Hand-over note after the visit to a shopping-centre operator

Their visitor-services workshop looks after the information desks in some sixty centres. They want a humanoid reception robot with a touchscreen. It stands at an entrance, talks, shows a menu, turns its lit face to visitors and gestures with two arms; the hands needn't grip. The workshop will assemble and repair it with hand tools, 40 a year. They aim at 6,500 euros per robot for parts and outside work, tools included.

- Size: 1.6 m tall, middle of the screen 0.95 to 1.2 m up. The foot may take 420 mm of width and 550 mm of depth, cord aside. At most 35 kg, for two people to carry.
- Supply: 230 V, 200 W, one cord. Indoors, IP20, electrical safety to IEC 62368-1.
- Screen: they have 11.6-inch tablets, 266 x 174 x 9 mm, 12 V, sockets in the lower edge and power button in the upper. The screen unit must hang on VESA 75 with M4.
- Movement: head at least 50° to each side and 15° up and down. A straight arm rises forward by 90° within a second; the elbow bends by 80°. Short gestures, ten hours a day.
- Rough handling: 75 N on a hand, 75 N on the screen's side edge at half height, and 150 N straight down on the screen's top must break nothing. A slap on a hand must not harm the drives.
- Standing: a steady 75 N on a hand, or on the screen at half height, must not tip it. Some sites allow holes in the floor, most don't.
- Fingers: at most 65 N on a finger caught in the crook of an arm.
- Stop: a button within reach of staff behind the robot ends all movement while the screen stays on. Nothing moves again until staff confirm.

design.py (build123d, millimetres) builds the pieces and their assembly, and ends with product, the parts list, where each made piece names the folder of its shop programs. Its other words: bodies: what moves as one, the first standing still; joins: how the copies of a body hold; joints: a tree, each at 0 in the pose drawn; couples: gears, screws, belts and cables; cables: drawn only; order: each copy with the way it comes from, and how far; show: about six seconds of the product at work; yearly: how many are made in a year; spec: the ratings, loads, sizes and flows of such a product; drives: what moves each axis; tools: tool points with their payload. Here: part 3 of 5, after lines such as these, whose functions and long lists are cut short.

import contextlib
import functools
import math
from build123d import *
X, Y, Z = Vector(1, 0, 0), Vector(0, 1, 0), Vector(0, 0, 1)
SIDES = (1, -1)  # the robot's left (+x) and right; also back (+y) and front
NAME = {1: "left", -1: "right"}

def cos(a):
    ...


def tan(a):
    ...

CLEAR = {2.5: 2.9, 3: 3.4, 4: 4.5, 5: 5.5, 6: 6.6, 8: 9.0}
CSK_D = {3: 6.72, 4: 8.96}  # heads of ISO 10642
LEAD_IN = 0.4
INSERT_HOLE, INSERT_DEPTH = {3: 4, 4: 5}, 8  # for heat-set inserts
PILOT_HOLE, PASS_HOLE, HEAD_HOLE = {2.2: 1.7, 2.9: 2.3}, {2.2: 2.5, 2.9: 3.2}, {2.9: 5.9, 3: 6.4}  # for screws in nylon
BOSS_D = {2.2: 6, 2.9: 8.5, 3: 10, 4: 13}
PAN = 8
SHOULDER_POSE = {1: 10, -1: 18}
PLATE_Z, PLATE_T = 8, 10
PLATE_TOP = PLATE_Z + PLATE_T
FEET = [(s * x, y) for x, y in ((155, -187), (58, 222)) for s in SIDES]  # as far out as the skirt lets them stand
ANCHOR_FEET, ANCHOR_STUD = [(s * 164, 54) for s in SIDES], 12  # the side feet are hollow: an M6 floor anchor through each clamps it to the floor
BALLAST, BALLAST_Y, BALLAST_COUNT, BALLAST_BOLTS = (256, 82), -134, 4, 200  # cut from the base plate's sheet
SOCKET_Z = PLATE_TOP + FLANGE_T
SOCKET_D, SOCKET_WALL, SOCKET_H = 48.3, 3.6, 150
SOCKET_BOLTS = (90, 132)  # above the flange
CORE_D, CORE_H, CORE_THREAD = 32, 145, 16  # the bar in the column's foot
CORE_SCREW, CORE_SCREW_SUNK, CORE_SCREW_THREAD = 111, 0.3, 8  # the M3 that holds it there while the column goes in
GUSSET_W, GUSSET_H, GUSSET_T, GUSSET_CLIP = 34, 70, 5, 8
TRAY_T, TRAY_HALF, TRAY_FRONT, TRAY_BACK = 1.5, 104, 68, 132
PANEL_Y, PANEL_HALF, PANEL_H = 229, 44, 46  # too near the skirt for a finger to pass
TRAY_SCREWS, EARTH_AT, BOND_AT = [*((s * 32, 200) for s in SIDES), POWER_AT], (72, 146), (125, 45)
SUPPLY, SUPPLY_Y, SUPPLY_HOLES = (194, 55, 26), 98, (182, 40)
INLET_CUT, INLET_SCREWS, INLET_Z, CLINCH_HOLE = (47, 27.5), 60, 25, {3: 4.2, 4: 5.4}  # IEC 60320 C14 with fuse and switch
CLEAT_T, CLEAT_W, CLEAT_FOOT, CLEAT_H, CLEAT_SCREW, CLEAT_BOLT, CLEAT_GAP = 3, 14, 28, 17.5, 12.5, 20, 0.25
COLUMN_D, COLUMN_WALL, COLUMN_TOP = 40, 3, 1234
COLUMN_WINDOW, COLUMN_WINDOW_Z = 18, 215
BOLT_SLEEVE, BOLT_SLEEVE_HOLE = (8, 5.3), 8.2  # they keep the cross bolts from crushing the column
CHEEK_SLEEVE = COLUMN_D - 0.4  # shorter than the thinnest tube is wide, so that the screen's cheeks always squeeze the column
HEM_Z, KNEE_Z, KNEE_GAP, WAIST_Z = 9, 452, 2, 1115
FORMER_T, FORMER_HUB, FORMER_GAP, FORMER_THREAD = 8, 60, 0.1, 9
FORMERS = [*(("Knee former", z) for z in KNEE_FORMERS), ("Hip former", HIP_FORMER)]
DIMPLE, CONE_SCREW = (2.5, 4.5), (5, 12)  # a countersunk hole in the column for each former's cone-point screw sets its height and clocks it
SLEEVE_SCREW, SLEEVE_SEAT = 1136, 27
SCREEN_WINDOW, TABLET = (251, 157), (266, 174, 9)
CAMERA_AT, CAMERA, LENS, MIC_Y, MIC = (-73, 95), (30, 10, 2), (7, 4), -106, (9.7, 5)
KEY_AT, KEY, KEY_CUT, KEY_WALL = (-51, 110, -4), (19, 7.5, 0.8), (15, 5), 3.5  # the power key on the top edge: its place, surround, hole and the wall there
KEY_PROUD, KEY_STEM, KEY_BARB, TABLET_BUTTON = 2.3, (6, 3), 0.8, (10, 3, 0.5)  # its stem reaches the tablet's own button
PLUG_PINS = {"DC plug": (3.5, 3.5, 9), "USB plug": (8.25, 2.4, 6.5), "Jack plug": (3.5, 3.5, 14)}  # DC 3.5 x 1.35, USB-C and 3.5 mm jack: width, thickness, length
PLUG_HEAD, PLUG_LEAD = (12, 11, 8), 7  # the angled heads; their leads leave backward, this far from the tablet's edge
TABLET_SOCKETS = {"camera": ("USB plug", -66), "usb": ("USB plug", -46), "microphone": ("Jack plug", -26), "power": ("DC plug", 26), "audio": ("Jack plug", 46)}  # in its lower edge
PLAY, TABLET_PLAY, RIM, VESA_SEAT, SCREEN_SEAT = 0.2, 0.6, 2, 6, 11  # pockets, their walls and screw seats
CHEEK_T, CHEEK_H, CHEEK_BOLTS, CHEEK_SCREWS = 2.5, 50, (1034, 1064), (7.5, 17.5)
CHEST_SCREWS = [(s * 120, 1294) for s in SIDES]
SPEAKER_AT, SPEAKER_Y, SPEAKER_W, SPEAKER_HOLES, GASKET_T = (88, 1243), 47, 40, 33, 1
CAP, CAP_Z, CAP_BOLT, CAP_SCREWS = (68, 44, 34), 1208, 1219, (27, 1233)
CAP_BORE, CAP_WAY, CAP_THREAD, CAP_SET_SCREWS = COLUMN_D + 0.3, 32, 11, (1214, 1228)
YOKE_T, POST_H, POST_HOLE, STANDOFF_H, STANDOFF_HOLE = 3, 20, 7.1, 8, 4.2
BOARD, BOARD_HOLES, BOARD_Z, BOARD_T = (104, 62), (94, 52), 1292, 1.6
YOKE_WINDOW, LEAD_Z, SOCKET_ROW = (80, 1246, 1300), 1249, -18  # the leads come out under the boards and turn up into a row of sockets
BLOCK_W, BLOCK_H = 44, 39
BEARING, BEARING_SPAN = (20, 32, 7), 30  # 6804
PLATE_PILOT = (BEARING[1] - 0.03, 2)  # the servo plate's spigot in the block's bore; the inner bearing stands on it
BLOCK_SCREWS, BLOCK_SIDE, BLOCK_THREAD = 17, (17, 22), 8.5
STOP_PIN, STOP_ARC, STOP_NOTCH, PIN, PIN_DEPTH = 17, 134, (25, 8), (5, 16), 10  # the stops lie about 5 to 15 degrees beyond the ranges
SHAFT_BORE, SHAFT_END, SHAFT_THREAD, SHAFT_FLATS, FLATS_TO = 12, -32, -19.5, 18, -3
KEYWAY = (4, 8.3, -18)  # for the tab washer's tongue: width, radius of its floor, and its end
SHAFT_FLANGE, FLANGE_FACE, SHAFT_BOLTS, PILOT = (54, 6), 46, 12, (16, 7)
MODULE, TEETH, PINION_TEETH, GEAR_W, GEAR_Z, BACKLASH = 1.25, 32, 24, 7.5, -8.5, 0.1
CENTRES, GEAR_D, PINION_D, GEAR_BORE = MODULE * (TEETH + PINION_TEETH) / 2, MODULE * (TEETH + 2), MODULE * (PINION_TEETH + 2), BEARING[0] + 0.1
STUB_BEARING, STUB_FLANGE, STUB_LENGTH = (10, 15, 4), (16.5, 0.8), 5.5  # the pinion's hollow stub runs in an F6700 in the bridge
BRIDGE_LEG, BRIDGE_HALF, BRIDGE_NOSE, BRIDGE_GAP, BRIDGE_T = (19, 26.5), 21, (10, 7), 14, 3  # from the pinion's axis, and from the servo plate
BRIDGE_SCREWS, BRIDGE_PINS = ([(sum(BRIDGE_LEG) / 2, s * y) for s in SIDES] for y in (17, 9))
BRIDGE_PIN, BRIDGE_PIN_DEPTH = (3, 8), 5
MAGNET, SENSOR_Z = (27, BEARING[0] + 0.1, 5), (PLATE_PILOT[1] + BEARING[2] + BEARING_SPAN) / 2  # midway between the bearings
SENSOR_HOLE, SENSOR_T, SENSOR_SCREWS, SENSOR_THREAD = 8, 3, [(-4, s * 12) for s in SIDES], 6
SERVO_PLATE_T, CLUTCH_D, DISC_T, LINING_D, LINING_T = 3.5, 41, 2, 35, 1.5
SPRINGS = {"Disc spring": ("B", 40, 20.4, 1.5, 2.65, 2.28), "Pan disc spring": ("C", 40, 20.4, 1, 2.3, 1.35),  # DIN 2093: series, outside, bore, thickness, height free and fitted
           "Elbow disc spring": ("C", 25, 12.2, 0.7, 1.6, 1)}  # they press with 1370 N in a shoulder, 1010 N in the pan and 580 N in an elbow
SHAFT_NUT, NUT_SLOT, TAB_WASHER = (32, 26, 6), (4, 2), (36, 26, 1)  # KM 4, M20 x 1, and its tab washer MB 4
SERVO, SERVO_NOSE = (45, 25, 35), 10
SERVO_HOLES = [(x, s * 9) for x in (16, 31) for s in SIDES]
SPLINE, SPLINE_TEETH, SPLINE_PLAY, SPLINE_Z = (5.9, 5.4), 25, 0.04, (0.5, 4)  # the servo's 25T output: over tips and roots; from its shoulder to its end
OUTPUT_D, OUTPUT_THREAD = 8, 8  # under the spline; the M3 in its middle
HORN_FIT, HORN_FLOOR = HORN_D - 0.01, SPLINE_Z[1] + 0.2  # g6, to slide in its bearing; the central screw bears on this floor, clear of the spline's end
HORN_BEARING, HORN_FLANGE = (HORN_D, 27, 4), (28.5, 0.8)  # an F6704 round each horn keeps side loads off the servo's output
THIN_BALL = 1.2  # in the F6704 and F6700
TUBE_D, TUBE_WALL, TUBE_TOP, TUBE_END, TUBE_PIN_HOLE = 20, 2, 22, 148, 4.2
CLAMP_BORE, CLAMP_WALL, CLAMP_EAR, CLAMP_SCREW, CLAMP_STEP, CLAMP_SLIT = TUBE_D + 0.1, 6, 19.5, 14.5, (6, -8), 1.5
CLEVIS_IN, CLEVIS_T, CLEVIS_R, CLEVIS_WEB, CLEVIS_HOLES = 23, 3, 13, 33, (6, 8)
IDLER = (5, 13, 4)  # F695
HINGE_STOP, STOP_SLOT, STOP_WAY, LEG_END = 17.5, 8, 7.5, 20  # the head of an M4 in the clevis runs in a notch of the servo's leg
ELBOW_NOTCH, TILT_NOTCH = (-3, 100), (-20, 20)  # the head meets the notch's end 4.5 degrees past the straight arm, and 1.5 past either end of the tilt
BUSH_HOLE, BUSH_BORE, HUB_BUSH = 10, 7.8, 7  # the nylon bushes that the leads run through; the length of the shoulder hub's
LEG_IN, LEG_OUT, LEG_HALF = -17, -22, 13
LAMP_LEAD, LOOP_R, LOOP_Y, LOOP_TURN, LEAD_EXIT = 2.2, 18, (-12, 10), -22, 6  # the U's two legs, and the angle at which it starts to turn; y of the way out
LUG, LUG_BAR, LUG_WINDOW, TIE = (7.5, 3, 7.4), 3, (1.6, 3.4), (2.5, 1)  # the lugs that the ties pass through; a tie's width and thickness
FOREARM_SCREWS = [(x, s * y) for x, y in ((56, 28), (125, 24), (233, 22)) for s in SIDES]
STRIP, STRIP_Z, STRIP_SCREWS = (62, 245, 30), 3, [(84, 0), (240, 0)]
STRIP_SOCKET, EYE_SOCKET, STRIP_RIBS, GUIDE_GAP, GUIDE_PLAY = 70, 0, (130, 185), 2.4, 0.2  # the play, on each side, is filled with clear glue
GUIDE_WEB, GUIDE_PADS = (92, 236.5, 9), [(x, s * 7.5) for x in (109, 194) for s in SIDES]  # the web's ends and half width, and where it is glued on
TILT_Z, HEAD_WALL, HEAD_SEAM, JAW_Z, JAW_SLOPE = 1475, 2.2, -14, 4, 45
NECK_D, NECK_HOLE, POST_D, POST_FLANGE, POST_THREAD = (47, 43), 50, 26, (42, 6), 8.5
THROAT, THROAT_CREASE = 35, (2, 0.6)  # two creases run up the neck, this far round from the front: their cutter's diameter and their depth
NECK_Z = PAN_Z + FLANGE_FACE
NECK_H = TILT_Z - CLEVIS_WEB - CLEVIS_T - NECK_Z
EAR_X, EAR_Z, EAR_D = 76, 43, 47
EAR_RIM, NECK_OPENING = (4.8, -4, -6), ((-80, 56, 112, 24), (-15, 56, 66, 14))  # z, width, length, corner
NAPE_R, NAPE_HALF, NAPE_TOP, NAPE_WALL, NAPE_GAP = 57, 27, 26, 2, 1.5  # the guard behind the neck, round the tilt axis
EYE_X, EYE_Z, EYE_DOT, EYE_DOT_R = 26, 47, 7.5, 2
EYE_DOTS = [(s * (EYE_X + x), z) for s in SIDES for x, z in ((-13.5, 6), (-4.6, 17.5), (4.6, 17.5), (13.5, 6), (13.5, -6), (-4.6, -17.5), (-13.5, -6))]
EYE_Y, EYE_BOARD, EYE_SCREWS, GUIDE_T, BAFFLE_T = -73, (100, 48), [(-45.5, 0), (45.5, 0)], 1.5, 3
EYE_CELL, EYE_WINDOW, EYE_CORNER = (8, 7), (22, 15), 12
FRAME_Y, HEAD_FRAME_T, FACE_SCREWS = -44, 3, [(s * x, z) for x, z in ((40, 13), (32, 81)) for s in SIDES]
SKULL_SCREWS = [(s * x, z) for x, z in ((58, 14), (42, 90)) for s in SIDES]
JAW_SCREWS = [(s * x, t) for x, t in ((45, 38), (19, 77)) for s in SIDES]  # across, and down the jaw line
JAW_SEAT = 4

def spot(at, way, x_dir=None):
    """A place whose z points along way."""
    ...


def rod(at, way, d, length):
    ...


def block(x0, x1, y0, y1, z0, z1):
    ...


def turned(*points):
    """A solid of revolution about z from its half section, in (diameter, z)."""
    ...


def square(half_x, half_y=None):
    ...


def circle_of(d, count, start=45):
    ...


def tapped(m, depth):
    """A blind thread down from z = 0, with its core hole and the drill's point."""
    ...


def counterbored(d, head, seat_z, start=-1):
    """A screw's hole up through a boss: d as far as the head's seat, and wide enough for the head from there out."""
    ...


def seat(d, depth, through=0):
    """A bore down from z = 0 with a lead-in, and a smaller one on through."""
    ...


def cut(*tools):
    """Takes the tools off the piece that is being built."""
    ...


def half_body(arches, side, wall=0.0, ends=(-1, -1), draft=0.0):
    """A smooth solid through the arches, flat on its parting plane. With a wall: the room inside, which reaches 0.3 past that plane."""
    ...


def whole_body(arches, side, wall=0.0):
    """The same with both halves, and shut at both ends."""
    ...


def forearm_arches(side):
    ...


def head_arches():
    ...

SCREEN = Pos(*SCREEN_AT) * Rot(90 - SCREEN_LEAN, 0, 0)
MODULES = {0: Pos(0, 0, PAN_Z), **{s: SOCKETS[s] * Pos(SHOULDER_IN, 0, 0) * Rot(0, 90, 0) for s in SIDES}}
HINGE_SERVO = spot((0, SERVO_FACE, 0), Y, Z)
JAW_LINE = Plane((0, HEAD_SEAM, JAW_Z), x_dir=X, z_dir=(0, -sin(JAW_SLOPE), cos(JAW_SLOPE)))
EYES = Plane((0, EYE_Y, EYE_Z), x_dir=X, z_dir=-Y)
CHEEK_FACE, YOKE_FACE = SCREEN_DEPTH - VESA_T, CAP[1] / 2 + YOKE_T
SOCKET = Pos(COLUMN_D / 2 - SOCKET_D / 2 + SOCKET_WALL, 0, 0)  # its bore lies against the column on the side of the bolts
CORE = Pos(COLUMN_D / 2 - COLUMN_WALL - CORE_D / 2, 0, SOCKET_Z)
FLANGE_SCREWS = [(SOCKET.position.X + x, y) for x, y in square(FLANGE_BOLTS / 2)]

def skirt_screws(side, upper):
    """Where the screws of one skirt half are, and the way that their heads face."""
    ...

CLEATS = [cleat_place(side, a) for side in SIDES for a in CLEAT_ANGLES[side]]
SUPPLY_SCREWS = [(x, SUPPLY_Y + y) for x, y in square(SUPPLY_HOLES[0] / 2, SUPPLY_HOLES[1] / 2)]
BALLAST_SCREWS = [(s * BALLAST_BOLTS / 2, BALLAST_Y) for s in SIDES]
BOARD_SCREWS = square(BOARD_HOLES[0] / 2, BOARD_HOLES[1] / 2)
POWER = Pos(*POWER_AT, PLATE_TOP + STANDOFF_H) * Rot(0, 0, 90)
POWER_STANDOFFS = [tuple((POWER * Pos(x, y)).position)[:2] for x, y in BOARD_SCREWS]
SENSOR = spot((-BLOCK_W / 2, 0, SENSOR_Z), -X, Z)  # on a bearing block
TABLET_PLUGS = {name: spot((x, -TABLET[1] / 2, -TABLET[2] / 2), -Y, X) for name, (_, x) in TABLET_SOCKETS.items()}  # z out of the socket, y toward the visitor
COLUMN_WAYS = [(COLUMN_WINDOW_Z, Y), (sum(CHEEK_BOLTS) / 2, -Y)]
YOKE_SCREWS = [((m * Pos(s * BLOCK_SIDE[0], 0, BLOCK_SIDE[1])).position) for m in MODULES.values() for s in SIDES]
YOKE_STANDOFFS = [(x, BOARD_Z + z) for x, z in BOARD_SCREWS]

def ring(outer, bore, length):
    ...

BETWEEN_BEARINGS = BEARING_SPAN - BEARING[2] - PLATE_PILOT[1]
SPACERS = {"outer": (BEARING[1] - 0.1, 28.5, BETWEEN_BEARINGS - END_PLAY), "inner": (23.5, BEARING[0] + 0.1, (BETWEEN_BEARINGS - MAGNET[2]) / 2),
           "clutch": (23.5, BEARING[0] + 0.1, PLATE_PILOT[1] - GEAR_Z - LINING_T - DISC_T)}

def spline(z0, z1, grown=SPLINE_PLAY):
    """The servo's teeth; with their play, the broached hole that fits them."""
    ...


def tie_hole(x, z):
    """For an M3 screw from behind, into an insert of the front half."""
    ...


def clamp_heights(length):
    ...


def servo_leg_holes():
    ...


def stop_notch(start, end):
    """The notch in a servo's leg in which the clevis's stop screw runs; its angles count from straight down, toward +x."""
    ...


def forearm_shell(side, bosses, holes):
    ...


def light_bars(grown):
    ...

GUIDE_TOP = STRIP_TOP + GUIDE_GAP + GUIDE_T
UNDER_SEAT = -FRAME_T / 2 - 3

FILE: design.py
def make_forearm_underside():
    return forearm_shell(-1, [], [spot((x, y, 0), -Z) * counterbored(PASS_HOLE[2.9], HEAD_HOLE[2.9], -UNDER_SEAT) for x, y in FOREARM_SCREWS])


def make_forearm_light_guide():
    """A ladder of bars and a cluster of dots on one web, flush with the shell."""
    web, (start, end, half) = GUIDE_TOP - GUIDE_T, GUIDE_WEB
    with BuildPart() as guide:
        extrude(Pos(0, 0, web) * light_bars(-GUIDE_PLAY), amount=40, dir=Z)
        add(half_body(forearm_arches(1), Z), mode=Mode.INTERSECT, clean=False)
        add([block(start, end, -half, half, web, GUIDE_TOP), block(214, 230.5, -14.5, 14.5, web, GUIDE_TOP)], clean=False)
    return guide.part


def circuit_board(w, h, hole, holes, centre=(0, 0)):
    with BuildPart() as board:
        with BuildSketch():
            with Locations(centre):
                RectangleRounded(w, h, 3)
            with Locations(*holes):
                Circle(hole / 2, mode=Mode.SUBTRACT)
        extrude(amount=BOARD_T)
    return board.part


# Circuit boards
def make_forearm_board():
    return circuit_board(STRIP[1] - STRIP[0], STRIP[2], 2.7, STRIP_SCREWS, ((STRIP[0] + STRIP[1]) / 2, 0))


def make_eye_board():
    return circuit_board(*EYE_BOARD, 2.7, EYE_SCREWS)


def make_hub_board():
    return circuit_board(*BOARD, 3.2, BOARD_SCREWS)


def make_controller_board():
    return circuit_board(*BOARD, 3.2, BOARD_SCREWS)


def make_power_board():
    return circuit_board(*BOARD, 3.2, BOARD_SCREWS)


# ---------------------------------------------------------------- neck and head

POST_BOLTS = circle_of(2 * math.hypot(SHAFT_BOLTS, SHAFT_BOLTS), 4, 0)


def post_section():
    d, h = POST_FLANGE
    return [(d, 0), (d, h), (POST_D, h), (POST_D, NECK_H - LEAD_IN), (POST_D - 2 * LEAD_IN, NECK_H)]


def make_neck_post():
    # Stands on the pan shaft's pilot, and carries the tilt clevis
    with BuildPart() as post:
        add(turned((0, 0), *post_section(), (0, NECK_H)))
        with Locations(Rot(180, 0, 0)):
            cut(seat(PILOT[0], PILOT[1] + 0.5))
        Hole(SHAFT_BORE / 2)
        with Locations(*POST_BOLTS):
            Hole(CLEAR[4] / 2)
        with Locations(*((x, y, NECK_H) for x, y in square(*CLEVIS_HOLES))):
            cut(tapped(3, POST_THREAD))
    return post.part


def make_neck_cover():
    """Stands on the shaft's flange, keyed behind the clevis. The skull's rear edge sweeps round its nape guard, and stays 25 from the neck."""
    (low, high), h, bore = NECK_D, NECK_H - 0.4, POST_D + 0.6
    axis, front, w = Z * (TILT_Z - NECK_Z), -CLEVIS_R - 0.5, NAPE_WALL
    with BuildPart() as cover:
        add(rod(axis - Y * NAPE_HALF, Y, 2 * NAPE_R, 2 * NAPE_HALF) & block(front, -80, -40, 40, 0, axis.Z + NAPE_TOP))
        cut(rod(axis - Y * (NAPE_HALF - w), Y, 2 * (NAPE_R - w), 2 * (NAPE_HALF - w)) - block(0, front - w, -40, 40, 0, NECK_H + CLEVIS_T))
        add(turned((0, 0), (low, 0), (low, 18), (high, h - 2), (high - 4, h), (0, h)))
        cut(turned((0, 0), (low - 4, 0), (low - 4, 18), (high - 4, h - 3), (bore, h - 3), (bore, h), (0, h)))
        (d, deep), rise = THROAT_CREASE, Vector((high - low) / 2, 0, h - 20)
        cut(*(Rot(0, 0, s * THROAT) * rod(Vector((low + d) / 2 - deep, 0, 18) - rise * 0.1, rise, d, rise.length * 1.2) for s in SIDES))
    return cover.part


def make_head_frame():
    # Carries the tilt servo on a leg, whose notch stops the tilt both ways, and the face on a cross plate
    with BuildPart() as frame:
        with BuildSketch(Plane.XZ.offset(-FRAME_Y)) as plate:
            (x0, z0), (x1, z1) = FACE_SCREWS[0], FACE_SCREWS[2]
            Polygon((-x0 - 6, z0 - 6), (x0 + 6, z0 - 6), (x1 + 6, z1 + 6), (-x1 - 6, z1 + 6), align=None)
            fillet(plate.vertices(), 5)
            with Locations((3, 56)):
                RectangleRounded(34, 36, 6, mode=Mode.SUBTRACT)
            with Locations(*FACE_SCREWS):
                Circle(CLEAR[3] / 2, mode=Mode.SUBTRACT)
        extrude(amount=-HEAD_FRAME_T)
        with BuildSketch(Plane.YZ.offset(LEG_OUT)):
            Polygon((-LEG_HALF, -11), (LEG_HALF, -11), (LEG_HALF, 40), (FRAME_Y + 2, 76), (FRAME_Y + 2, 9), (-LEG_HALF - 8, 9), align=None)
            Circle(LEG_END)
        extrude(amount=LEG_IN - LEG_OUT)
        with BuildSketch(Plane.XY.offset(22)):
            Polygon((LEG_IN, FRAME_Y + 2), (36, FRAME_Y + 2), (LEG_IN + 10, -15), (LEG_IN, -15), align=None)
        extrude(amount=HEAD_FRAME_T)
        with Locations(Rot(0, 0, -90)):
            cut(*servo_leg_holes(), rod((0, LEG_OUT, 0), Y, INSERT_HOLE[4], LEG_IN - LEG_OUT), stop_notch(*TILT_NOTCH))
    return frame.part


@functools.cache
def head_skin():
    return whole_body(head_arches(), X)

@functools.cache
def head_shell():
    """The whole head, hollow, with its bosses and openings; face, jaw and skull are cut from it."""
    ears = [spot((s * EAR_X, HEAD_SEAM, EAR_Z), X * s) for s in SIDES]
    with BuildPart() as room:
        add(whole_body(head_arches(), X, HEAD_WALL))
        cut(*(e * turned((0, 10), (120, 10), (120, -HEAD_WALL), (EAR_D + 10, -HEAD_WALL), (EAR_D + 10, -8), (0, -8)) for e in ears))
        cut(*(rod((x, FRAME_Y, z), -Y, 9, 60) for x, z in FACE_SCREWS), *(rod((x, EYE_Y, EYE_Z + z), -Y, BOSS_D[2.2], 30) for x, z in EYE_SCREWS))
        cut(*(rod((x, HEAD_SEAM - 70, z), Y, BOSS_D[3], 170) for x, z in SKULL_SCREWS))
        cut(*(JAW_LINE.location * rod((x, -t, -40), Z, 9, 54) for x, t in JAW_SCREWS))
        cut(*(JAW_LINE.location * block(x, 2 * x, -t - 1.5, -t + 1.5, -8, 13) for x, t in JAW_SCREWS))
    with BuildPart() as shell:
        add(head_skin())
        cut(*(block(s * EAR_X, s * 100, -100, 100, -100, 200) for s in SIDES))
        cut(room.part)
        d, front, back = EAR_D + 0.3, EAR_RIM[1] + PLAY, EAR_RIM[2] - PLAY
        groove = d + EAR_RIM[0] + PLAY
        cut(*(e * turned((0, 1), (groove, 1), (d, -1.5), (d, front), (groove, front), (groove, back), (d, back), (d, -9), (0, -9)) for e in ears))
        for z, *size in NECK_OPENING:
            with BuildSketch(Plane.XY.offset(z)):
                RectangleRounded(*size)
        loft(mode=Mode.SUBTRACT, clean=False)
        half = NAPE_HALF + NAPE_GAP
        cut(rod((-half, 0, 0), X, 2 * (NAPE_R + NAPE_GAP), 2 * half) & block(-40, 40, -CLEVIS_R, 80, -80, NAPE_TOP))
    return shell.part


def head_part(corners, holes):
    with BuildPart() as part:
        with BuildSketch(Plane.YZ):
            Polygon(*((HEAD_SEAM + y, JAW_Z + z) for y, z in corners), align=None)
        extrude(amount=100, both=True)
        add(head_shell(), mode=Mode.INTERSECT, clean=False)
        cut(*holes)
    return part.part


JAW_DROP = 120 * tan(JAW_SLOPE)


def eye_dots(grown, start):
    """Soft squares, from start forward through the face."""
    with BuildPart() as dots:
        with BuildSketch(Plane.XY.offset(start)):
            with Locations(*EYE_DOTS):
                RectangleRounded(EYE_DOT + grown, EYE_DOT + grown, EYE_DOT_R + grown / 2)
        extrude(amount=40)
    return dots.solids()


def make_face_shell():
    # Printed nylon lets too little light through, so a light guide is glued in, sanded flush and lacquered with it
    eyes = [EYES.location * dot for dot in eye_dots(GUIDE_PLAY, 0)]
    inserts = [rod((x, y, z), -Y, INSERT_HOLE[3], INSERT_DEPTH) for y, places in ((FRAME_Y, FACE_SCREWS), (HEAD_SEAM, SKULL_SCREWS)) for x, z in places]
    pilots = [*(EYES.location * rod((x, z, 0), Z, PILOT_HOLE[2.2], 8) for x, z in EYE_SCREWS), *(JAW_LINE.location * rod((x, -t, 0), Z, PILOT_HOLE[2.9], 10) for x, t in JAW_SCREWS)]
    return head_part([(0, 0), (0, 200), (-120, 200), (-120, -JAW_DROP)], [*eyes, *inserts, *pilots])


def make_jaw():
    screws = [JAW_LINE.location * spot((x, -t, 0), -Z) * counterbored(PASS_HOLE[2.9], HEAD_HOLE[2.9], JAW_SEAT) for x, t in JAW_SCREWS]
    return head_part([(0, 0), (-120, -JAW_DROP), (120, -JAW_DROP)], [*screws, block(-28, 28, 0, 100, -100, 0)])


def make_skull():
    return head_part([(0, 0), (120, -JAW_DROP), (120, 200), (0, 200)], [Pos(0, HEAD_SEAM, 0) * tie_hole(x, z) for x, z in SKULL_SCREWS])


def make_ear():
    """A dished black disc; its rim lies in a groove between face and skull."""
    rim, front, back = EAR_RIM
    with BuildPart() as ear:
        add(turned((0, -3.5), (EAR_D - 14, -3.2), (EAR_D - 6, -1.5), (EAR_D, -1.5), (EAR_D, front), (EAR_D + rim, front), (EAR_D + rim, back), (0, back)))
    return ear.part


def make_eye_light_guide():
    """Fourteen pins on one web, flush with the face; z points forward from the web's front."""
    with BuildPart() as guide:
        add(eye_dots(-GUIDE_PLAY, -GUIDE_T))
        add(EYES.location.inverse() * head_skin(), mode=Mode.INTERSECT, clean=False)
        with BuildSketch():
            RectangleRounded(*EYE_BOARD, EYE_CORNER)
            with Locations(*EYE_SCREWS):
                Circle(PASS_HOLE[2.2] / 2, mode=Mode.SUBTRACT)
            with Locations(*((s * EYE_X, 0) for s in SIDES)):
                SlotOverall(*EYE_WINDOW, rotation=90, mode=Mode.SUBTRACT)
        extrude(amount=-GUIDE_T)
    return guide.part


def make_eye_baffle():
    # A black cell round each lamp keeps the dots apart
    with BuildPart() as baffle:
        with BuildSketch():
            RectangleRounded(*EYE_BOARD, EYE_CORNER)
            with Locations(*EYE_DOTS):
                Rectangle(*EYE_CELL, mode=Mode.SUBTRACT)
            with Locations(*EYE_SCREWS):
                Circle(PASS_HOLE[2.2] / 2, mode=Mode.SUBTRACT)
            with Locations(*((s * EYE_X, 0) for s in SIDES)):
                SlotOverall(*EYE_WINDOW, rotation=90, mode=Mode.SUBTRACT)
        extrude(amount=BAFFLE_T)
    return baffle.part


# ---------------------------------------------------------------- bought parts

def hexagon(across_flats, z0, z1):
    return Solid.extrude(Face(Wire.make_polygon([(x, y, z0) for x, y in circle_of(across_flats / cos(30), 6, 0)])), Z * (z1 - z0))


def shank(m, length):
    tip = min(0.12 * m, 0.6)
    return [(m, tip - length), (m - 2 * tip, -length), (0, -length)]


@functools.cache
def screw(kind, m, length):
    """ISO 4762 cap, ISO 7380 button, ISO 10642 countersunk, ISO 4026 set, or a pan-head screw for plastics."""
    with BuildPart() as part:
        if kind == "ISO4762":
            d, key, top = {2.5: 4.5, 3: 5.5, 4: 7, 5: 8.5, 6: 10, 8: 13}[m], {2.5: 2, 3: 2.5, 4: 3, 5: 4, 6: 5, 8: 6}[m], m
            add(turned((0, top), (d - 0.2 * m, top), (d, 0.9 * m), (d, 0), (m, 0), *shank(m, length)))
        elif kind == "ISO7380":
            d, key, top = 1.9 * m, {2.5: 1.5, 3: 2, 4: 2.5, 5: 3}[m], 0.55 * m
            add(turned((0, top), (0.8 * m, top), (1.4 * m, 0.4 * m), (d, 0.1 * m), (d, 0), (m, 0), *shank(m, length)))
        elif kind == "ISO10642":
            key, top = {3: 2, 4: 2.5}[m], 0
            add(turned((0, 0), (CSK_D[m], 0), (m, (m - CSK_D[m]) / 2), *shank(m, length)))
        elif kind == "ISO4026":
            key, top = m / 2, 0
            add(turned((0, 0), (m, 0), *shank(m, length)))
        else:
            d, top = 1.9 * m, 0.83 * m
            add(turned((0, top), (1.25 * m, top), (d, 0.45 * m), (d, 0), (m, 0), (m, 0.8 * m - length), (0.2 * m, -length), (0, -length)))
            cut(block(-0.5 * m, 0.5 * m, -0.3, 0.3, top, 0.3 * m), block(-0.3, 0.3, -0.5 * m, 0.5 * m, top, 0.3 * m))
        if kind != "TAPPING":
            cut(hexagon(key, top - 0.4 * m, top))
    return part.part


@functools.cache
def nut(m, locking):
    flats, high, top = {4: (7, 3.2, 5), 5: (8, 4.7, 6.2), 8: (13, 6.8, 6.8), 12: (18, 6, 6)}[m]
    with BuildPart() as part:
        add(hexagon(flats, 0, high))
        if locking:
            add(turned((0, high), (0.94 * flats, high), (0.8 * flats, top), (0, top)))
        Hole(m / 2)
    return part.part


@functools.cache
def insert(m, length):
    with BuildPart() as part:
        add(turned((m, 0), (m + 1, 0), (m + 1, -length), (m, -length)))
    return part.part


def revolved(*points):
    with BuildPart() as part:
        add(turned(*points))
    return part.part


def make_levelling_foot():
    return revolved((0, 0), (32, 0), (32, 3), (26, 6), (8, 6), (8, 32), (0, 32))


def make_anchor_foot():
    return revolved((CLEAR[6], 0), (32, 0), (32, 3), (26, 6), (ANCHOR_STUD, 6), (ANCHOR_STUD, 32), (CLEAR[6], 32))


def clinch_nut(m):
    d, h = {3: (6.3, 1.5), 4: (7.9, 2)}[m]
    return revolved((m, -0.9), (CLINCH_HOLE[m], -0.9), (CLINCH_HOLE[m], 0), (d, 0), (d, h), (m, h))


def make_cone_screw():
    """ISO 4027; z = 0 is where its point is as wide as the column's countersink."""
    m, length = CONE_SCREW
    tip = (m / 4 - DIMPLE[1]) / 2
    with BuildPart() as part:
        add(turned((0, tip), (m / 4, tip), (m, (m - DIMPLE[1]) / 2), (m, tip + length), (0, tip + length)))
        cut(hexagon(m / 2, tip + length - 0.4 * m, tip + length))
    return part.part


def make_earth_stud():
    return revolved((0, 0), (4, 0), (4, 12), (0, 12))


def make_earth_lug():
    with BuildPart() as lug:
        add(ring(9, 4.3, 0.8))
        add([block(-14, -3.5, -2, 2, 0, 0.8), rod((-14, 0, 2.5), X, 5, 7)])
    return lug.part


def make_supply():
    """Mains terminals on the ledge at +x, 12 V on the other."""
    w, d, h = SUPPLY
    with BuildPart() as supply:
        Box(w, d, 3, align=(Align.CENTER, Align.CENTER, Align.MIN))
        Box(w - 36, d, h, align=(Align.CENTER, Align.CENTER, Align.MIN))
        add([block(s * (w / 2 - 18), s * (w / 2 - 4), -14, 14, 3, 18) for s in SIDES])
        cut(*(block(-60, 60, y - 1.5, y + 1.5, h, h - 1.5) for y in (-16, -8, 0, 8, 16)))
        with Locations(*square(SUPPLY_HOLES[0] / 2, SUPPLY_HOLES[1] / 2)):
            Hole(CLEAR[4] / 2)
    return supply.part


def make_inlet():
    """IEC 60320 C14, with its fuse drawer and rocker switch; the panel's face is z = 0."""
    with BuildPart() as inlet:
        with BuildSketch():
            RectangleRounded(INLET_SCREWS + 9, 31, 4)
            with GridLocations(INLET_SCREWS, 1, 2, 1):
                Circle(CLEAR[3] / 2, mode=Mode.SUBTRACT)
        extrude(amount=3)
        with BuildSketch():
            RectangleRounded(INLET_CUT[0] - 0.4, INLET_CUT[1] - 0.4, 1.5)
        extrude(amount=-20)
        add([block(11, 22, -9, 9, 3, 6), block(2, 8, -9, 9, 3, 4)])
        cut(block(-19, -3, -11.7, 11.7, 3, -13))
    return inlet.part


def make_cord_socket():
    """IEC 60320 C13 end of the cord."""
    with BuildPart() as end:
        add([block(-8, 8, -11.7, 11.7, -13, 4), block(-10, 10, -13, 13, 4, 30), rod((0, 0, 30), Z, 11, 16)])
    return end.part


def make_mains_plug():
    """CEE 7/7, angled."""
    with BuildPart() as plug:
        add([turned((0, 0), (36, 0), (36, 30), (30, 36), (0, 36)), rod((0, 0, 27), -Y, 12, 44)])
        add([rod((s * 9.5, 0, 0), -Z, 4.8, 19) for s in SIDES])
    return plug.part


def make_grommet():
    """Its groove takes the curved edge of a window in the column; z = 0 is the column's axis."""
    d, r = COLUMN_WINDOW, COLUMN_D / 2
    return revolved((d - 3, r - 8), (d + 0.2, r - 8), (d + 2, r - 6.5), (d + 0.2, r - 6.5), (d + 0.2, r), (d + 5, r), (d + 4, r + 1.5), (d - 3, r + 1.5))


def make_edge_guard():
    """Lines the lower edge of a yoke plate's window, where the leads lie; z = 0 is that edge."""
    half = YOKE_WINDOW[0] / 2 - 5
    with BuildPart() as guard:
        add(block(-half, half, -YOKE_T / 2 - 1, YOKE_T / 2 + 1, -3, 1))
        cut(block(-half, half, -YOKE_T / 2, YOKE_T / 2, -3, 0))
    return guard.part


def make_cable_tie():
    with BuildPart() as tie:
        with BuildSketch():
            RectangleRounded(30, 17, 8)
            RectangleRounded(28, 15, 7, mode=Mode.SUBTRACT)
        extrude(amount=2.5)
    return tie.part


def make_lead_tie():
    (wide, t), long = TIE, LAMP_LEAD + LUG_BAR
    with BuildPart() as tie:
        with BuildSketch():
            with Locations((-LUG_BAR / 2, 0)):
                RectangleRounded(long + 2 * t, LUG[1] + 2 * t, t)
                Rectangle(long, LUG[1], mode=Mode.SUBTRACT)
        extrude(amount=wide / 2, both=True)
    return tie.part


def cable_bush(length):
    """Split, so that leads with their plugs on are laid in; its barb springs out behind the wall. The split is left out"""
    d = BUSH_HOLE
    return revolved((BUSH_BORE, 0.8), (d + 2, 0.8), (d + 2, 0), (d, 0), (d, -length), (d + 0.7, -length), (d - 0.6, -length - 1.5), (BUSH_BORE, -length - 1.5))


def make_snap_bush():
    return cable_bush(CLEVIS_T)


def make_hub_bush():
    return cable_bush(HUB_BUSH)


def plug_pin(kind, grown=0.0):
    wide, thick, long = PLUG_PINS[kind]
    with BuildPart() as pin:
        with BuildSketch():
            if wide > thick:
                SlotOverall(wide + grown, thick + grown)
            else:
                Circle((wide + grown) / 2)
        extrude(amount=-long - 10 * grown)
    return pin.part


def make_tablet():
    (w, h, t), (wide, thick, proud) = TABLET, TABLET_BUTTON
    with BuildPart() as tablet:
        with BuildSketch():
            RectangleRounded(w, h, 6)
        extrude(amount=-t)
        with Locations((KEY_AT[0], h / 2, KEY_AT[2])):
            Box(wide, 2 * proud, thick)
        cut(*(TABLET_PLUGS[name] * plug_pin(kind, 0.02) for name, (kind, _) in TABLET_SOCKETS.items()))
    return tablet.part


def angled_plug(kind):
    wide, long, thick = PLUG_HEAD
    with BuildPart() as plug:
        with BuildSketch():
            RectangleRounded(wide if kind == "USB plug" else thick, thick, 2)
        extrude(amount=long)
        add(plug_pin(kind))
    return plug.part


def make_camera():
    w, h, t = CAMERA
    with BuildPart() as camera:
        add([block(-w / 2, w / 2, -h / 2, h / 2, -LENS[1] - t, -LENS[1]), rod((0, 0, -LENS[1]), Z, LENS[0], LENS[1] + 0.5)])
    return camera.part


def make_microphone():
    return revolved((0, 0), (MIC[0], 0), (MIC[0], -MIC[1]), (0, -MIC[1]))


def make_angle_sensor():
    """Its nose looks at the ring magnet through the block's wall; z = 0 is the block's face."""
    with BuildPart() as sensor:
        with BuildSketch():
            with Locations((-1.5, 0)):
                RectangleRounded(13, 31, 2)
            with Locations(*SENSOR_SCREWS):
                Circle(CLEAR[2.5] / 2, mode=Mode.SUBTRACT)
        extrude(amount=SENSOR_T)
        add([rod((0, 0, 0), -Z, SENSOR_HOLE - 0.2, (BLOCK_W - BEARING[1]) / 2 - 0.5), block(-4, 0, -4, 4, SENSOR_T, SENSOR_T + 3)])  # nose; keyed 3-pin socket
    return sensor.part


def make_speaker():
    with BuildPart() as speaker:
        with BuildSketch():
            RectangleRounded(SPEAKER_W, SPEAKER_W, 3)
            with Locations(*square(SPEAKER_HOLES / 2)):
                Circle(1.25, mode=Mode.SUBTRACT)
        extrude(amount=2.5)
        add(turned((0, 0), (36, 0), (36, 3), (22, 9), (22, 17), (0, 17)))
        cut(turned((0, 0), (33, 0), (12, 5), (0, 3)))
    return speaker.part


def make_stop_button():
    return revolved((0, -27), (20, -27), (20, -14), (22, -14), (22, 0), (29, 0), (29, 4), (18, 5), (18, 11), (36, 12), (36, 17), (28, 21), (0, 22))


def make_stop_nut():
    return ring(28, 22, 5)


def make_servo_case():
    long, wide, high = SERVO
    with BuildPart() as case:
        with BuildSketch():
            with Locations((long / 2 - SERVO_NOSE, 0)):
                RectangleRounded(long, wide, 2.5)
        extrude(amount=-high)
        cut(rod((0, 0, 0), -Z, OUTPUT_D + 0.1, 7), *(rod((x, y, z), way, 2.5, 7) for x, y in SERVO_HOLES for z, way in ((0, -Z), (-high, Z))))
        cut(*(block(long - SERVO_NOSE - 3, long, s * 0.6, s * 10.5, -high / 2 - 2.5, -high / 2 + 2.5) for s in SIDES))  # two keyed 3-pin bus sockets
    return case.part


def make_servo_output():
    with BuildPart() as output:
        add([rod(Z * SPLINE_Z[0], -Z, OUTPUT_D, 7 + SPLINE_Z[0]), spline(*SPLINE_Z, 0)])
        cut(rod(Z * SPLINE_Z[1], -Z, 3, OUTPUT_THREAD))
    return output.part


def make_horn_screw():
    """ISO 7380-2: its flange covers the spline."""
    with BuildPart() as part:
        add(turned((0, 1.65), (2.4, 1.65), (4.2, 1.2), (5.2, 0.7), (6.9, 0.6), (6.9, 0), (3, 0), *shank(3, 6)))
        cut(hexagon(2, 0.45, 1.65))
    return part.part


def make_bearing_inner_ring():
    return ring(23.8, BEARING[0], BEARING[2])


def make_bearing_outer_ring():
    return revolved((24.3, 0), (31.4, 0), (32, 0.3), (32, 6.7), (31.4, 7), (24.3, 7))


def make_idler_inner_ring():
    return ring(8.2, IDLER[0], IDLER[2])


def make_idler_outer_ring():
    _, d, w = IDLER
    return revolved((8.5, 0), (d - 0.4, 0), (d, 0.2), (d, w - 1), (d + 2, w - 1), (d + 2, w), (8.5, w))


def ball_row(bearing, play=0.0):
    # The balls, which keep the rings together, as one torus
    bore, d, w = bearing
    return Pos(0, 0, w / 2) * Solid.make_torus((bore + d) / 4, THIN_BALL / 2 + play)


def ring_with_balls(outer, bearing):
    with BuildPart() as part:
        add([ring(outer, bearing[0], bearing[2]), ball_row(bearing)])
    return part.part


def make_horn_inner_ring():
    return ring_with_balls(22.8, HORN_BEARING)


def flanged_ring(bore, bearing, flange):
    (_, d, w), (outer, t) = bearing, flange
    with BuildPart() as part:
        add(turned((bore, 0), (d - 0.4, 0), (d, 0.2), (d, w - t), (outer, w - t), (outer, w), (bore, w)))
        cut(ball_row(bearing, 0.05))
    return part.part


def make_horn_outer_ring():
    return flanged_ring(23.2, HORN_BEARING, HORN_FLANGE)


def make_stub_inner_ring():
    return ring_with_balls(12.2, STUB_BEARING)


def make_stub_outer_ring():
    return flanged_ring(12.6, STUB_BEARING, STUB_FLANGE)


def make_shoulder_screw():
    """z = 0 is its shoulder."""
    with BuildPart() as part:
        add(turned((0, 7), (7.4, 7), (8, 6.7), (8, 5), (4.98, 5), (4.98, 0), (4, 0), *shank(4, 4.4)))
        cut(hexagon(2.5, 5.2, 7))
    return part.part


def dowel(d, length):
    c = d / 10
    return revolved((0, 0), (d - 2 * c, 0), (d, c), (d, length - c), (d - 2 * c, length), (0, length))


def make_lining():
    return ring(LINING_D, BEARING[0] + 0.4, LINING_T)


def disc_spring(name):
    """Drawn as it is pressed."""
    _, outer, bore, t, _, high = SPRINGS[name]
    return revolved((bore, 0), (bore + 1, 0), (outer, high - t), (outer, high), (outer - 1, high), (bore, t))


def make_lock_nut():
    (d, face, h), (wide, deep) = SHAFT_NUT, NUT_SLOT
    with BuildPart() as part:
        add(turned((BEARING[0], 0), (d - 1.6, 0), (d, 0.8), (d, h - 1.5), (face, h), (BEARING[0], h)))
        with PolarLocations(d / 2, 4):
            Box(2 * deep, wide, 20, mode=Mode.SUBTRACT)
    return part.part


def make_tab_washer():
    """Its tongue lies in the shaft's keyway, and one of its eleven tabs is bent down into a slot of the nut. The others are drawn flat"""
    (outer, hub, t), wide, bent = TAB_WASHER, KEYWAY[0] - 0.3, SHAFT_NUT[0] / 2 - NUT_SLOT[1] + 0.2
    with BuildPart() as washer:
        with BuildSketch():
            Circle(hub / 2)
            with Locations(*(Rot(0, 0, 360 * k / 11) for k in range(1, 11))):
                Rectangle(outer / 2, wide, align=(Align.MIN, Align.CENTER))
            Circle(BEARING[0] / 2 + 0.05, mode=Mode.SUBTRACT)
        extrude(amount=t)
        add([block(KEYWAY[1] + 0.2, bent + t, -wide / 2, wide / 2, 0, t), block(bent, bent + t, -wide / 2, wide / 2, 0, -3.5)])
    return washer.part


# ---------------------------------------------------------------- copies, joins and order of assembly
# Each arm is wired and tried on the bench. The lamps' lead is plugged and tied in the forearm, laid in its U in the knuckle before that slides over the servo, and tied there.
# Its free end and that of the elbow's lead, with plugs that pass a 10 hole, are drawn up through tube and hub before the split bushes are snapped in. These and the head's leads
# then go through the hollow shafts to the boards, and the tablet's up the column; only then is the chest closed.
PLACES, BODIES, JOINS, STEPS = {}, {"frame": []}, [], [[]]


def copy_of(piece, body, place):
    PLACES.setdefault(piece, []).append(place)
    name = f"{piece}-{len(PLACES[piece])}"
    BODIES.setdefault(body, []).append(name)
    return name


def heading(place, way=Z):
    return (place * Pos(way)).position - place.position


def copies(piece, shape):
    return [place * shape for place in PLACES[piece]]


def step(names, way, travel):
    STEPS[-1].append({"put": names, "from": [round(v, 6) for v in way], "travel": travel} if any("put" in s for s in STEPS[-1]) else {"put": names})


def put(piece, body, place, way=None, travel=30, joined=None):
    """Adds one copy, which comes along its own z unless a way is given; joined is (copy, how)."""
    name = copy_of(piece, body, place)
    step([name], heading(place) if way is None else way, travel)
    if joined:
        JOINS.append([name, *joined])
    return name


def put_all(piece, body, places, travel=25, joined=None):
    """Adds copies that all come along their own z; those that come from the same side share a step."""
    names, sides = [], {}
    for place in places:
        names.append(copy_of(piece, body, place))
        sides.setdefault(tuple(round(v, 6) for v in heading(place)), []).append(names[-1])
    for way, some in sides.items():
        step(some, way, travel)
    JOINS.extend([name, *joined] for name in names if joined)
    return names


@contextlib.contextmanager
def aside(name):
    """What is put inside is built on the bench, as a group."""
    STEPS.append([])
    yield
    steps = STEPS.pop()
    STEPS[0].append({"group": name, "steps": steps})


def put_servo(kind, body, turning, place, output_place, way, travel=45):
    names = [copy_of(f"{kind} servo", body, place), copy_of(f"{kind} servo output", turning, output_place)]
    step(names, way, travel)
    return names


def tie_on(piece, body, place):
    STEPS[-1].append({"put": [copy_of(piece, body, place)], "in_place": "tied"})


def put_bearing(kind, housing, place, body, turning):
    """Presses a flanged bearing into its housing by the outer ring; what runs in it slides into the inner one."""
    rings = [copy_of(f"{kind} outer ring", body, place), copy_of(f"{kind} inner ring", turning, place)]
    step(rings, heading(place), 10)
    JOINS.append([rings[0], housing, "press"])


def put_from_behind(piece, places, sheet):
    """Clinch standoffs go in through the sheet."""
    names = [copy_of(piece, "frame", place) for place in places]
    step(names, -heading(places[0]), 25)
    JOINS.extend([name, sheet, "press"] for name in names)


ROUND_HORN = Pos(0, 0, SERVO_PLATE_T + HORN_FLANGE[1] - HORN_BEARING[2])

# Base
with aside("socket"):
    flange = put("Socket flange", "frame", SOCKET * Pos(0, 0, PLATE_TOP))
    socket = put("Socket tube", "frame", SOCKET * Pos(0, 0, SOCKET_Z), joined=(flange, "weld"))  # MIG fillets
    for a in (0, 90, 180, 270):
        place = SOCKET * Rot(0, 0, a) * Pos(SOCKET_D / 2, GUSSET_T / 2, SOCKET_Z) * Rot(90, 0, 0)
        JOINS.append([put("Gusset", "frame", place, heading(place, X), joined=(flange, "weld")), socket, "weld"])
with aside("tray"):
    tray = put("Tray", "frame", Pos(0, 0, PLATE_TOP))
    INLET = spot((0, PANEL_Y, PLATE_TOP + INLET_Z), Y, X)
    put_all("Clinch nut", "frame", [INLET * spot((s * INLET_SCREWS / 2, 0, -TRAY_T), -Z) for s in SIDES], 10, (tray, "press"))
    put("Earth stud", "frame", Pos(*EARTH_AT, PLATE_TOP), -Z, 15, (tray, "press"))
    put_from_behind("Board standoff", [Pos(x, y, PLATE_TOP) for x, y in POWER_STANDOFFS], tray)
    inlet = put("Mains inlet", "frame", INLET)
    put_all("Button screw M3x8", "frame", [INLET * Pos(s * INLET_SCREWS / 2, 0, 3) for s in SIDES])
put("Base plate", "frame", Pos(0, 0, PLATE_Z))
step([copy_of("Levelling foot", "frame", Pos(x, y)) for x, y in FEET], -Z, 30)
put_all("Nut M8", "frame", [Pos(x, y, PLATE_TOP) for x, y in FEET])
step([copy_of("Anchor foot", "frame", Pos(x, y)) for x, y in ANCHOR_FEET], -Z, 35)
put_all("Thin nut M12", "frame", [Pos(x, y, PLATE_TOP) for x, y in ANCHOR_FEET])
for k in range(BALLAST_COUNT):
    put("Ballast plate", "frame", Pos(0, BALLAST_Y, PLATE_TOP + k * PLATE_T))
put_all("Cap screw M8x50", "frame", [Pos(x, y, PLATE_TOP + BALLAST_COUNT * PLATE_T) for x, y in BALLAST_SCREWS], 55)
step(["@socket"], Z, 30)
put_all("Cap screw M8x16", "frame", [Pos(x, y, SOCKET_Z) for x, y in FLANGE_SCREWS])
step(["@tray"], Z, 30)
put_all("Button screw M4x8", "frame", [Pos(x, y, PLATE_TOP + TRAY_T) for x, y in TRAY_SCREWS])
put("Power supply", "frame", Pos(0, SUPPLY_Y, PLATE_TOP + TRAY_T), travel=60)
put_all("Cap screw M4x12", "frame", [Pos(x, y, PLATE_TOP + TRAY_T + 3) for x, y in SUPPLY_SCREWS])
put("Power board", "frame", POWER)
put_all("Button screw M3x6", "frame", [POWER * Pos(x, y, BOARD_T) for x, y in BOARD_SCREWS])
LUGS = [*(Pos(*EARTH_AT, PLATE_TOP + TRAY_T + 0.8 * k) * Rot(0, 0, a) for k, a in enumerate((0, 180, 240))), Pos(*BOND_AT, PLATE_TOP) * Rot(0, 0, -90)]
for place in LUGS:
    put("Earth lug", "frame", place)
put("Lock nut M4", "frame", LUGS[2] * Pos(0, 0, 0.8))
put("Button screw M4x8", "frame", LUGS[3] * Pos(0, 0, 0.8))  # on a spot that is masked from the powder
put_all("Cleat", "frame", CLEATS)
put_all("Button screw M4x8", "frame", [c * Pos(-CLEAT_BOLT, 0, CLEAT_T) for c in CLEATS])

# Column and skirts
with aside("column"):
    column = put("Column", "frame", Pos(0, 0, SOCKET_Z))
    put("Column core", "frame", CORE, -Z, CORE_H + 10)
    put("Countersunk screw M3x8", "frame", spot((COLUMN_D / 2 - CORE_SCREW_SUNK, 0, SOCKET_Z + CORE_SCREW), X), travel=15)
step(["@column"], Z, SOCKET_H + 10)
put_all("Cap screw M8x20", "frame", [SOCKET * spot((SOCKET_D / 2, 0, SOCKET_Z + z), X) for z in SOCKET_BOLTS])
for piece, z in FORMERS:
    put(piece, "frame", Pos(0, 0, z - FORMER_T / 2), travel=COLUMN_TOP - z + 20)
    put("Cone-point screw", "frame", spot((0, COLUMN_D / 2, z), Y), travel=15)
put_all("Grommet", "frame", [spot((0, 0, z), way) for z, way in COLUMN_WAYS], 15, (column, "press"))
put_all("Cheek sleeve", "frame", [spot((-CHEEK_SLEEVE / 2, 0, z), X) for z in CHEEK_BOLTS], 45)
for s, side in NAME.items():
    with aside(f"{side} cheek"):
        plate = put(f"{side.title()} screen cheek", "frame", Location())
        put_all("Clinch nut M4", "frame", [SCREEN * spot((s * CHEEK_SCREWS[0], y * CHEEK_SCREWS[1], CHEEK_FACE - CHEEK_T), -Z) for y in SIDES], 10, (plate, "press"))
    step([f"@{side} cheek"], X * s, 30)
put_all("Cap screw M5x55", "frame", [spot((COLUMN_D / 2 + CHEEK_T, 0, z), X) for z in CHEEK_BOLTS], 60)
put_all("Lock nut M5", "frame", [spot((-COLUMN_D / 2 - CHEEK_T, 0, z), -X) for z in CHEEK_BOLTS])
for upper, level in enumerate(("Lower", "Upper")):
    for side, half in ((-1, "front"), (1, "back")):
        put(f"{level} skirt {half}", "frame", Location(), Y * side, 240)
        put_all("Countersunk screw M3x8", "frame", [spot(at, out) for at, out in skirt_screws(side, upper)], 15)
put("Spine sleeve", "frame", Pos(0, 0, WAIST_Z), travel=COLUMN_TOP - WAIST_Z + 20)
put("Cap screw M3x10", "frame", spot((0, SLEEVE_SEAT, SLEEVE_SCREW), Y), travel=20)


def stack_up(body, shaft, z, *rings):
    """Slides one ring after another, each (piece, height), over the shaft's threaded end."""
    for piece, high in rings:
        z -= high
        put(piece, body, shaft * Pos(0, 0, z), -heading(shaft), 40)


# Three drive modules, and the yoke that holds them. The bearings' outer rings slide in the H7 bore: the spigot stops one and the shoulder the other, so the clutch's spring never loads the balls.
# The pinion slides into two bearings of its own, and the servo's screws are drawn tight once it is on the spline. A ring magnet on the shaft gives the joint's true angle, behind the clutch.
# Teeth and clutch are greased as they go in, and once a year (tacky lithium grease, NLGI 2); the linings are of a kind that runs wet.
# The nut is turned until the clutch slips at its torque, and a tab of its washer is then bent into the nearest slot: there is one every 8 degrees.
SHAFTS = {0: MODULES[0] * Rot(0, 0, 45 + PAN), **{s: MODULES[s] * Rot(0, 0, 45 + s * (45 - SHOULDER_POSE[s])) for s in SIDES}}
GEARED = {}

for key, joint, turning, kind in ((0, "head pan", "neck", "Head"), (1, "left shoulder", "left arm", "Shoulder"), (-1, "right shoulder", "right arm", "Shoulder")):
    module, shaft, out, driving = MODULES[key], SHAFTS[key], heading(MODULES[key]), f"{joint} pinion"
    servo_place, spring = module * Pos(CENTRES, 0, 0) * Rot(180, 0, 0), "Disc spring" if key else "Pan disc spring"
    on_plate = servo_place * Pos(0, 0, SERVO_PLATE_T)
    with aside(f"{joint} servo plate"):
        plate = put("Servo plate", "frame", module)
        put_bearing("Horn bearing", plate, servo_place * ROUND_HORN, "frame", driving)
    with aside(f"{joint} bridge"):
        bridge = put("Pinion bridge", "frame", on_plate)
        put_all("Bridge pin", "frame", [on_plate * spot((x, y, BRIDGE_PIN_DEPTH), -Z) for x, y in BRIDGE_PINS], 12, (bridge, "press"))
        put_bearing("Stub bearing", bridge, on_plate * spot(Z * (BRIDGE_GAP + STUB_BEARING[2] - STUB_FLANGE[1]), -Z), "frame", driving)
    with aside(f"{joint} module"):
        housing = put("Bearing block", "frame", module)
        put("Stop pin", "frame", module * Pos(STOP_PIN, STOP_PIN, BLOCK_H - PIN_DEPTH), joined=(housing, "press"))
        inner_rings = []
        for z in (BEARING_SPAN, PLATE_PILOT[1]):
            rings = [copy_of("Bearing outer ring", "frame", module * Pos(0, 0, z)), copy_of("Bearing inner ring", turning, module * Pos(0, 0, z))]
            step(rings, -out, 45)
            inner_rings.append(rings[1])
            if z == BEARING_SPAN:
                put("Outer spacer", "frame", module * Pos(0, 0, z - BETWEEN_BEARINGS), -out, 40)
                stack_up(turning, module, z, ("Inner spacer", SPACERS["inner"][2]), ("Ring magnet", MAGNET[2]), ("Inner spacer", SPACERS["inner"][2]))
        step([f"@{joint} servo plate"], -out, 30)
        put_all("Button screw M3x10", "frame", [module * spot((x, y, -SERVO_PLATE_T), -Z) for x, y in square(BLOCK_SCREWS)])
        servo = put_servo(kind, "frame", driving, servo_place, servo_place, out, 55)
        put_all("Cap screw M2.5x8", "frame", [on_plate * Pos(x, y) for x, y in SERVO_HOLES])
        axle = put("Hollow shaft", turning, shaft, out, 80)
        put("Angle sensor", "frame", module * SENSOR, travel=15)
        put_all("Cap screw M2.5x8", "frame", [module * SENSOR * Pos(x, y, SENSOR_T) for x, y in SENSOR_SCREWS])
        stack_up(turning, shaft, PLATE_PILOT[1], ("Clutch spacer", SPACERS["clutch"][2]), ("Clutch disc", DISC_T), ("Clutch lining", LINING_T))
        gear = put("Shaft gear", turning, module * Rot(0, 0, 180 / TEETH) * Pos(0, 0, GEAR_Z - GEAR_W), -out, 40)
        pinion = put("Servo gear", driving, servo_place, travel=35)
        put("Horn screw", driving, servo_place * Pos(0, 0, HORN_FLOOR))
        step([f"@{joint} bridge"], -out, 35)
        put_all("Cap screw M3x10", "frame", [module * Pos(CENTRES + x, y) for x, y in BRIDGE_SCREWS], 50)
        stack_up(turning, shaft, GEAR_Z - GEAR_W, ("Clutch lining", LINING_T), ("Clutch disc", DISC_T), (spring, SPRINGS[spring][5]), ("Tab washer", TAB_WASHER[2]), ("Shaft nut", SHAFT_NUT[2]))
    JOINS.extend([name, axle, "press"] for name in inner_rings)
    GEARED[joint] = (servo, pinion, gear, key, turning)
YOKES = {s: spot((0, s * CAP[1] / 2, CAP_Z), Y * s, X * -s) for s in SIDES}
for s, half in ((1, "back"), (-1, "front")):
    with aside(f"{half} yoke plate"):
        plate = put("Yoke plate", "frame", YOKES[s])
        for piece, places in (("Board standoff", YOKE_STANDOFFS), ("Chest post", CHEST_SCREWS)):
            put_from_behind(piece, [spot((x, s * CAP[1] / 2, z), Y * s) for x, z in places], plate)
        put("Edge guard", "frame", Pos(0, s * (CAP[1] + YOKE_T) / 2, YOKE_WINDOW[1]), travel=10, joined=(plate, "glue"))
BOARDS = {s: spot((0, s * (CAP[1] / 2 + STANDOFF_H), BOARD_Z), Y * s, X * -s) for s in SIDES}
with aside("yoke"):
    put("Column cap", "frame", Pos(0, 0, CAP_Z))
    put_all("Set screw M5x12", "frame", [spot((COLUMN_D / 2 + 12, 0, z), X) for z in CAP_SET_SCREWS], 20)  # tightened once the yoke is on the column
    for s, half, board in ((1, "back", "Hub board"), (-1, "front", "Controller board")):
        face = s * YOKE_FACE
        step([f"@{half} yoke plate"], Y * s, 30)
        put_all("Button screw M5x12", "frame", [spot((x * CAP_SCREWS[0], face, CAP_SCREWS[1]), Y * s) for x in SIDES])
        if s > 0:
            for joint in GEARED:
                step([f"@{joint} module"], -Y, 60)
        put_all("Button screw M4x10", "frame", [spot((p.X, face, p.Z), Y * s) for p in YOKE_SCREWS])
        put(board, "frame", BOARDS[s])
        put_all("Button screw M3x6", "frame", [BOARDS[s] * Pos(x, y, BOARD_T) for x, y in BOARD_SCREWS])
step(["@yoke"], Z, 40)
put("Cap sleeve", "frame", spot((0, YOKE_FACE, CAP_BOLT), -Y), travel=55)
put_all("Washer M5", "frame", [spot((0, s * YOKE_FACE, CAP_BOLT), Y * s) for s in SIDES])
put("Cap screw M5x60", "frame", spot((0, -YOKE_FACE - 1, CAP_BOLT), -Y), travel=65)
put("Lock nut M5", "frame", spot((0, YOKE_FACE + 1, CAP_BOLT), Y))
tie_on("Cable tie", "frame", Pos(0, 0, CAP_BOLT + BOLT_SLEEVE[0] / 2))  # round the column's leads, which hang by it on the sleeve

# Neck
POST = Pos(0, 0, NECK_Z) * Rot(0, 0, PAN - 90)
put("Neck post", "neck", POST)
put_all("Cap screw M4x12", "neck", [SHAFTS[0] * Pos(x, y, FLANGE_FACE + POST_FLANGE[1]) for x, y in square(SHAFT_BOLTS)], 15)
put("Neck cover", "neck", POST, travel=NECK_H + 10)


def fit_clevis(name, piece, place, body, servo_body, screws, holes, lead_y=0, linings=()):
    """The clevis gets its bearing, its stop screw and an elbow's linings on the bench; each of those is (z on the servo, side)."""
    with aside(f"{name} clevis"):
        clevis = put(piece, body, place)
        put_bearing("Idler", clevis, place * spot((0, -CLEVIS_IN, 0), -Y), body, servo_body)
        put("Cap screw M4x5", body, place * spot((0, -CLEVIS_IN, -HINGE_STOP), Y), travel=60)
        for z, side in linings:
            put("Elbow lining", body, place * HINGE_SERVO * spot(Z * z, Z * side), travel=10, joined=(clevis, "glue"))
    step([f"@{name} clevis"], heading(place), 50)
    put_all(screws, body, [place * Pos(x, y, -CLEVIS_WEB) for x, y in square(*holes)], 14)
    put("Snap bush", body, place * Pos(0, lead_y, -CLEVIS_WEB), travel=10, joined=(clevis, "snap"))


def fit_horn_plate(name, place, body, horn, horn_place, turning):
    """The bearing is pressed in on the bench. The horn slides through it onto the servo's spline, and centres the plate before that is screwed down."""
    with aside(f"{name} horn plate"):
        plate = put("Horn plate", body, place)
        put_bearing("Horn bearing", plate, place * ROUND_HORN, body, turning)
    step([f"@{name} horn plate"], heading(place), 20)
    put(horn, turning, horn_place, travel=10)
    put_all("Button screw M2.5x8", body, [place * Pos(x, y, SERVO_PLATE_T) for x, y in SERVO_HOLES], 15)


def idler_screw(place, servo_body):
    put("Shoulder screw", servo_body, place * spot((0, LEG_OUT, 0), -Y), travel=14)


def clamp_screws(body, clamp, length, pins):
    put_all("Button screw M4x8", body, [clamp * spot((0, -TUBE_D / 2 - CLAMP_WALL, -pin), -Y) for pin in pins], 10)
    put_all("Cap screw M4x16", body, [clamp * spot((CLAMP_STEP[0], CLAMP_SCREW, z), X) for z in clamp_heights(length)])


HINGED, SWIVELS = {}, {}
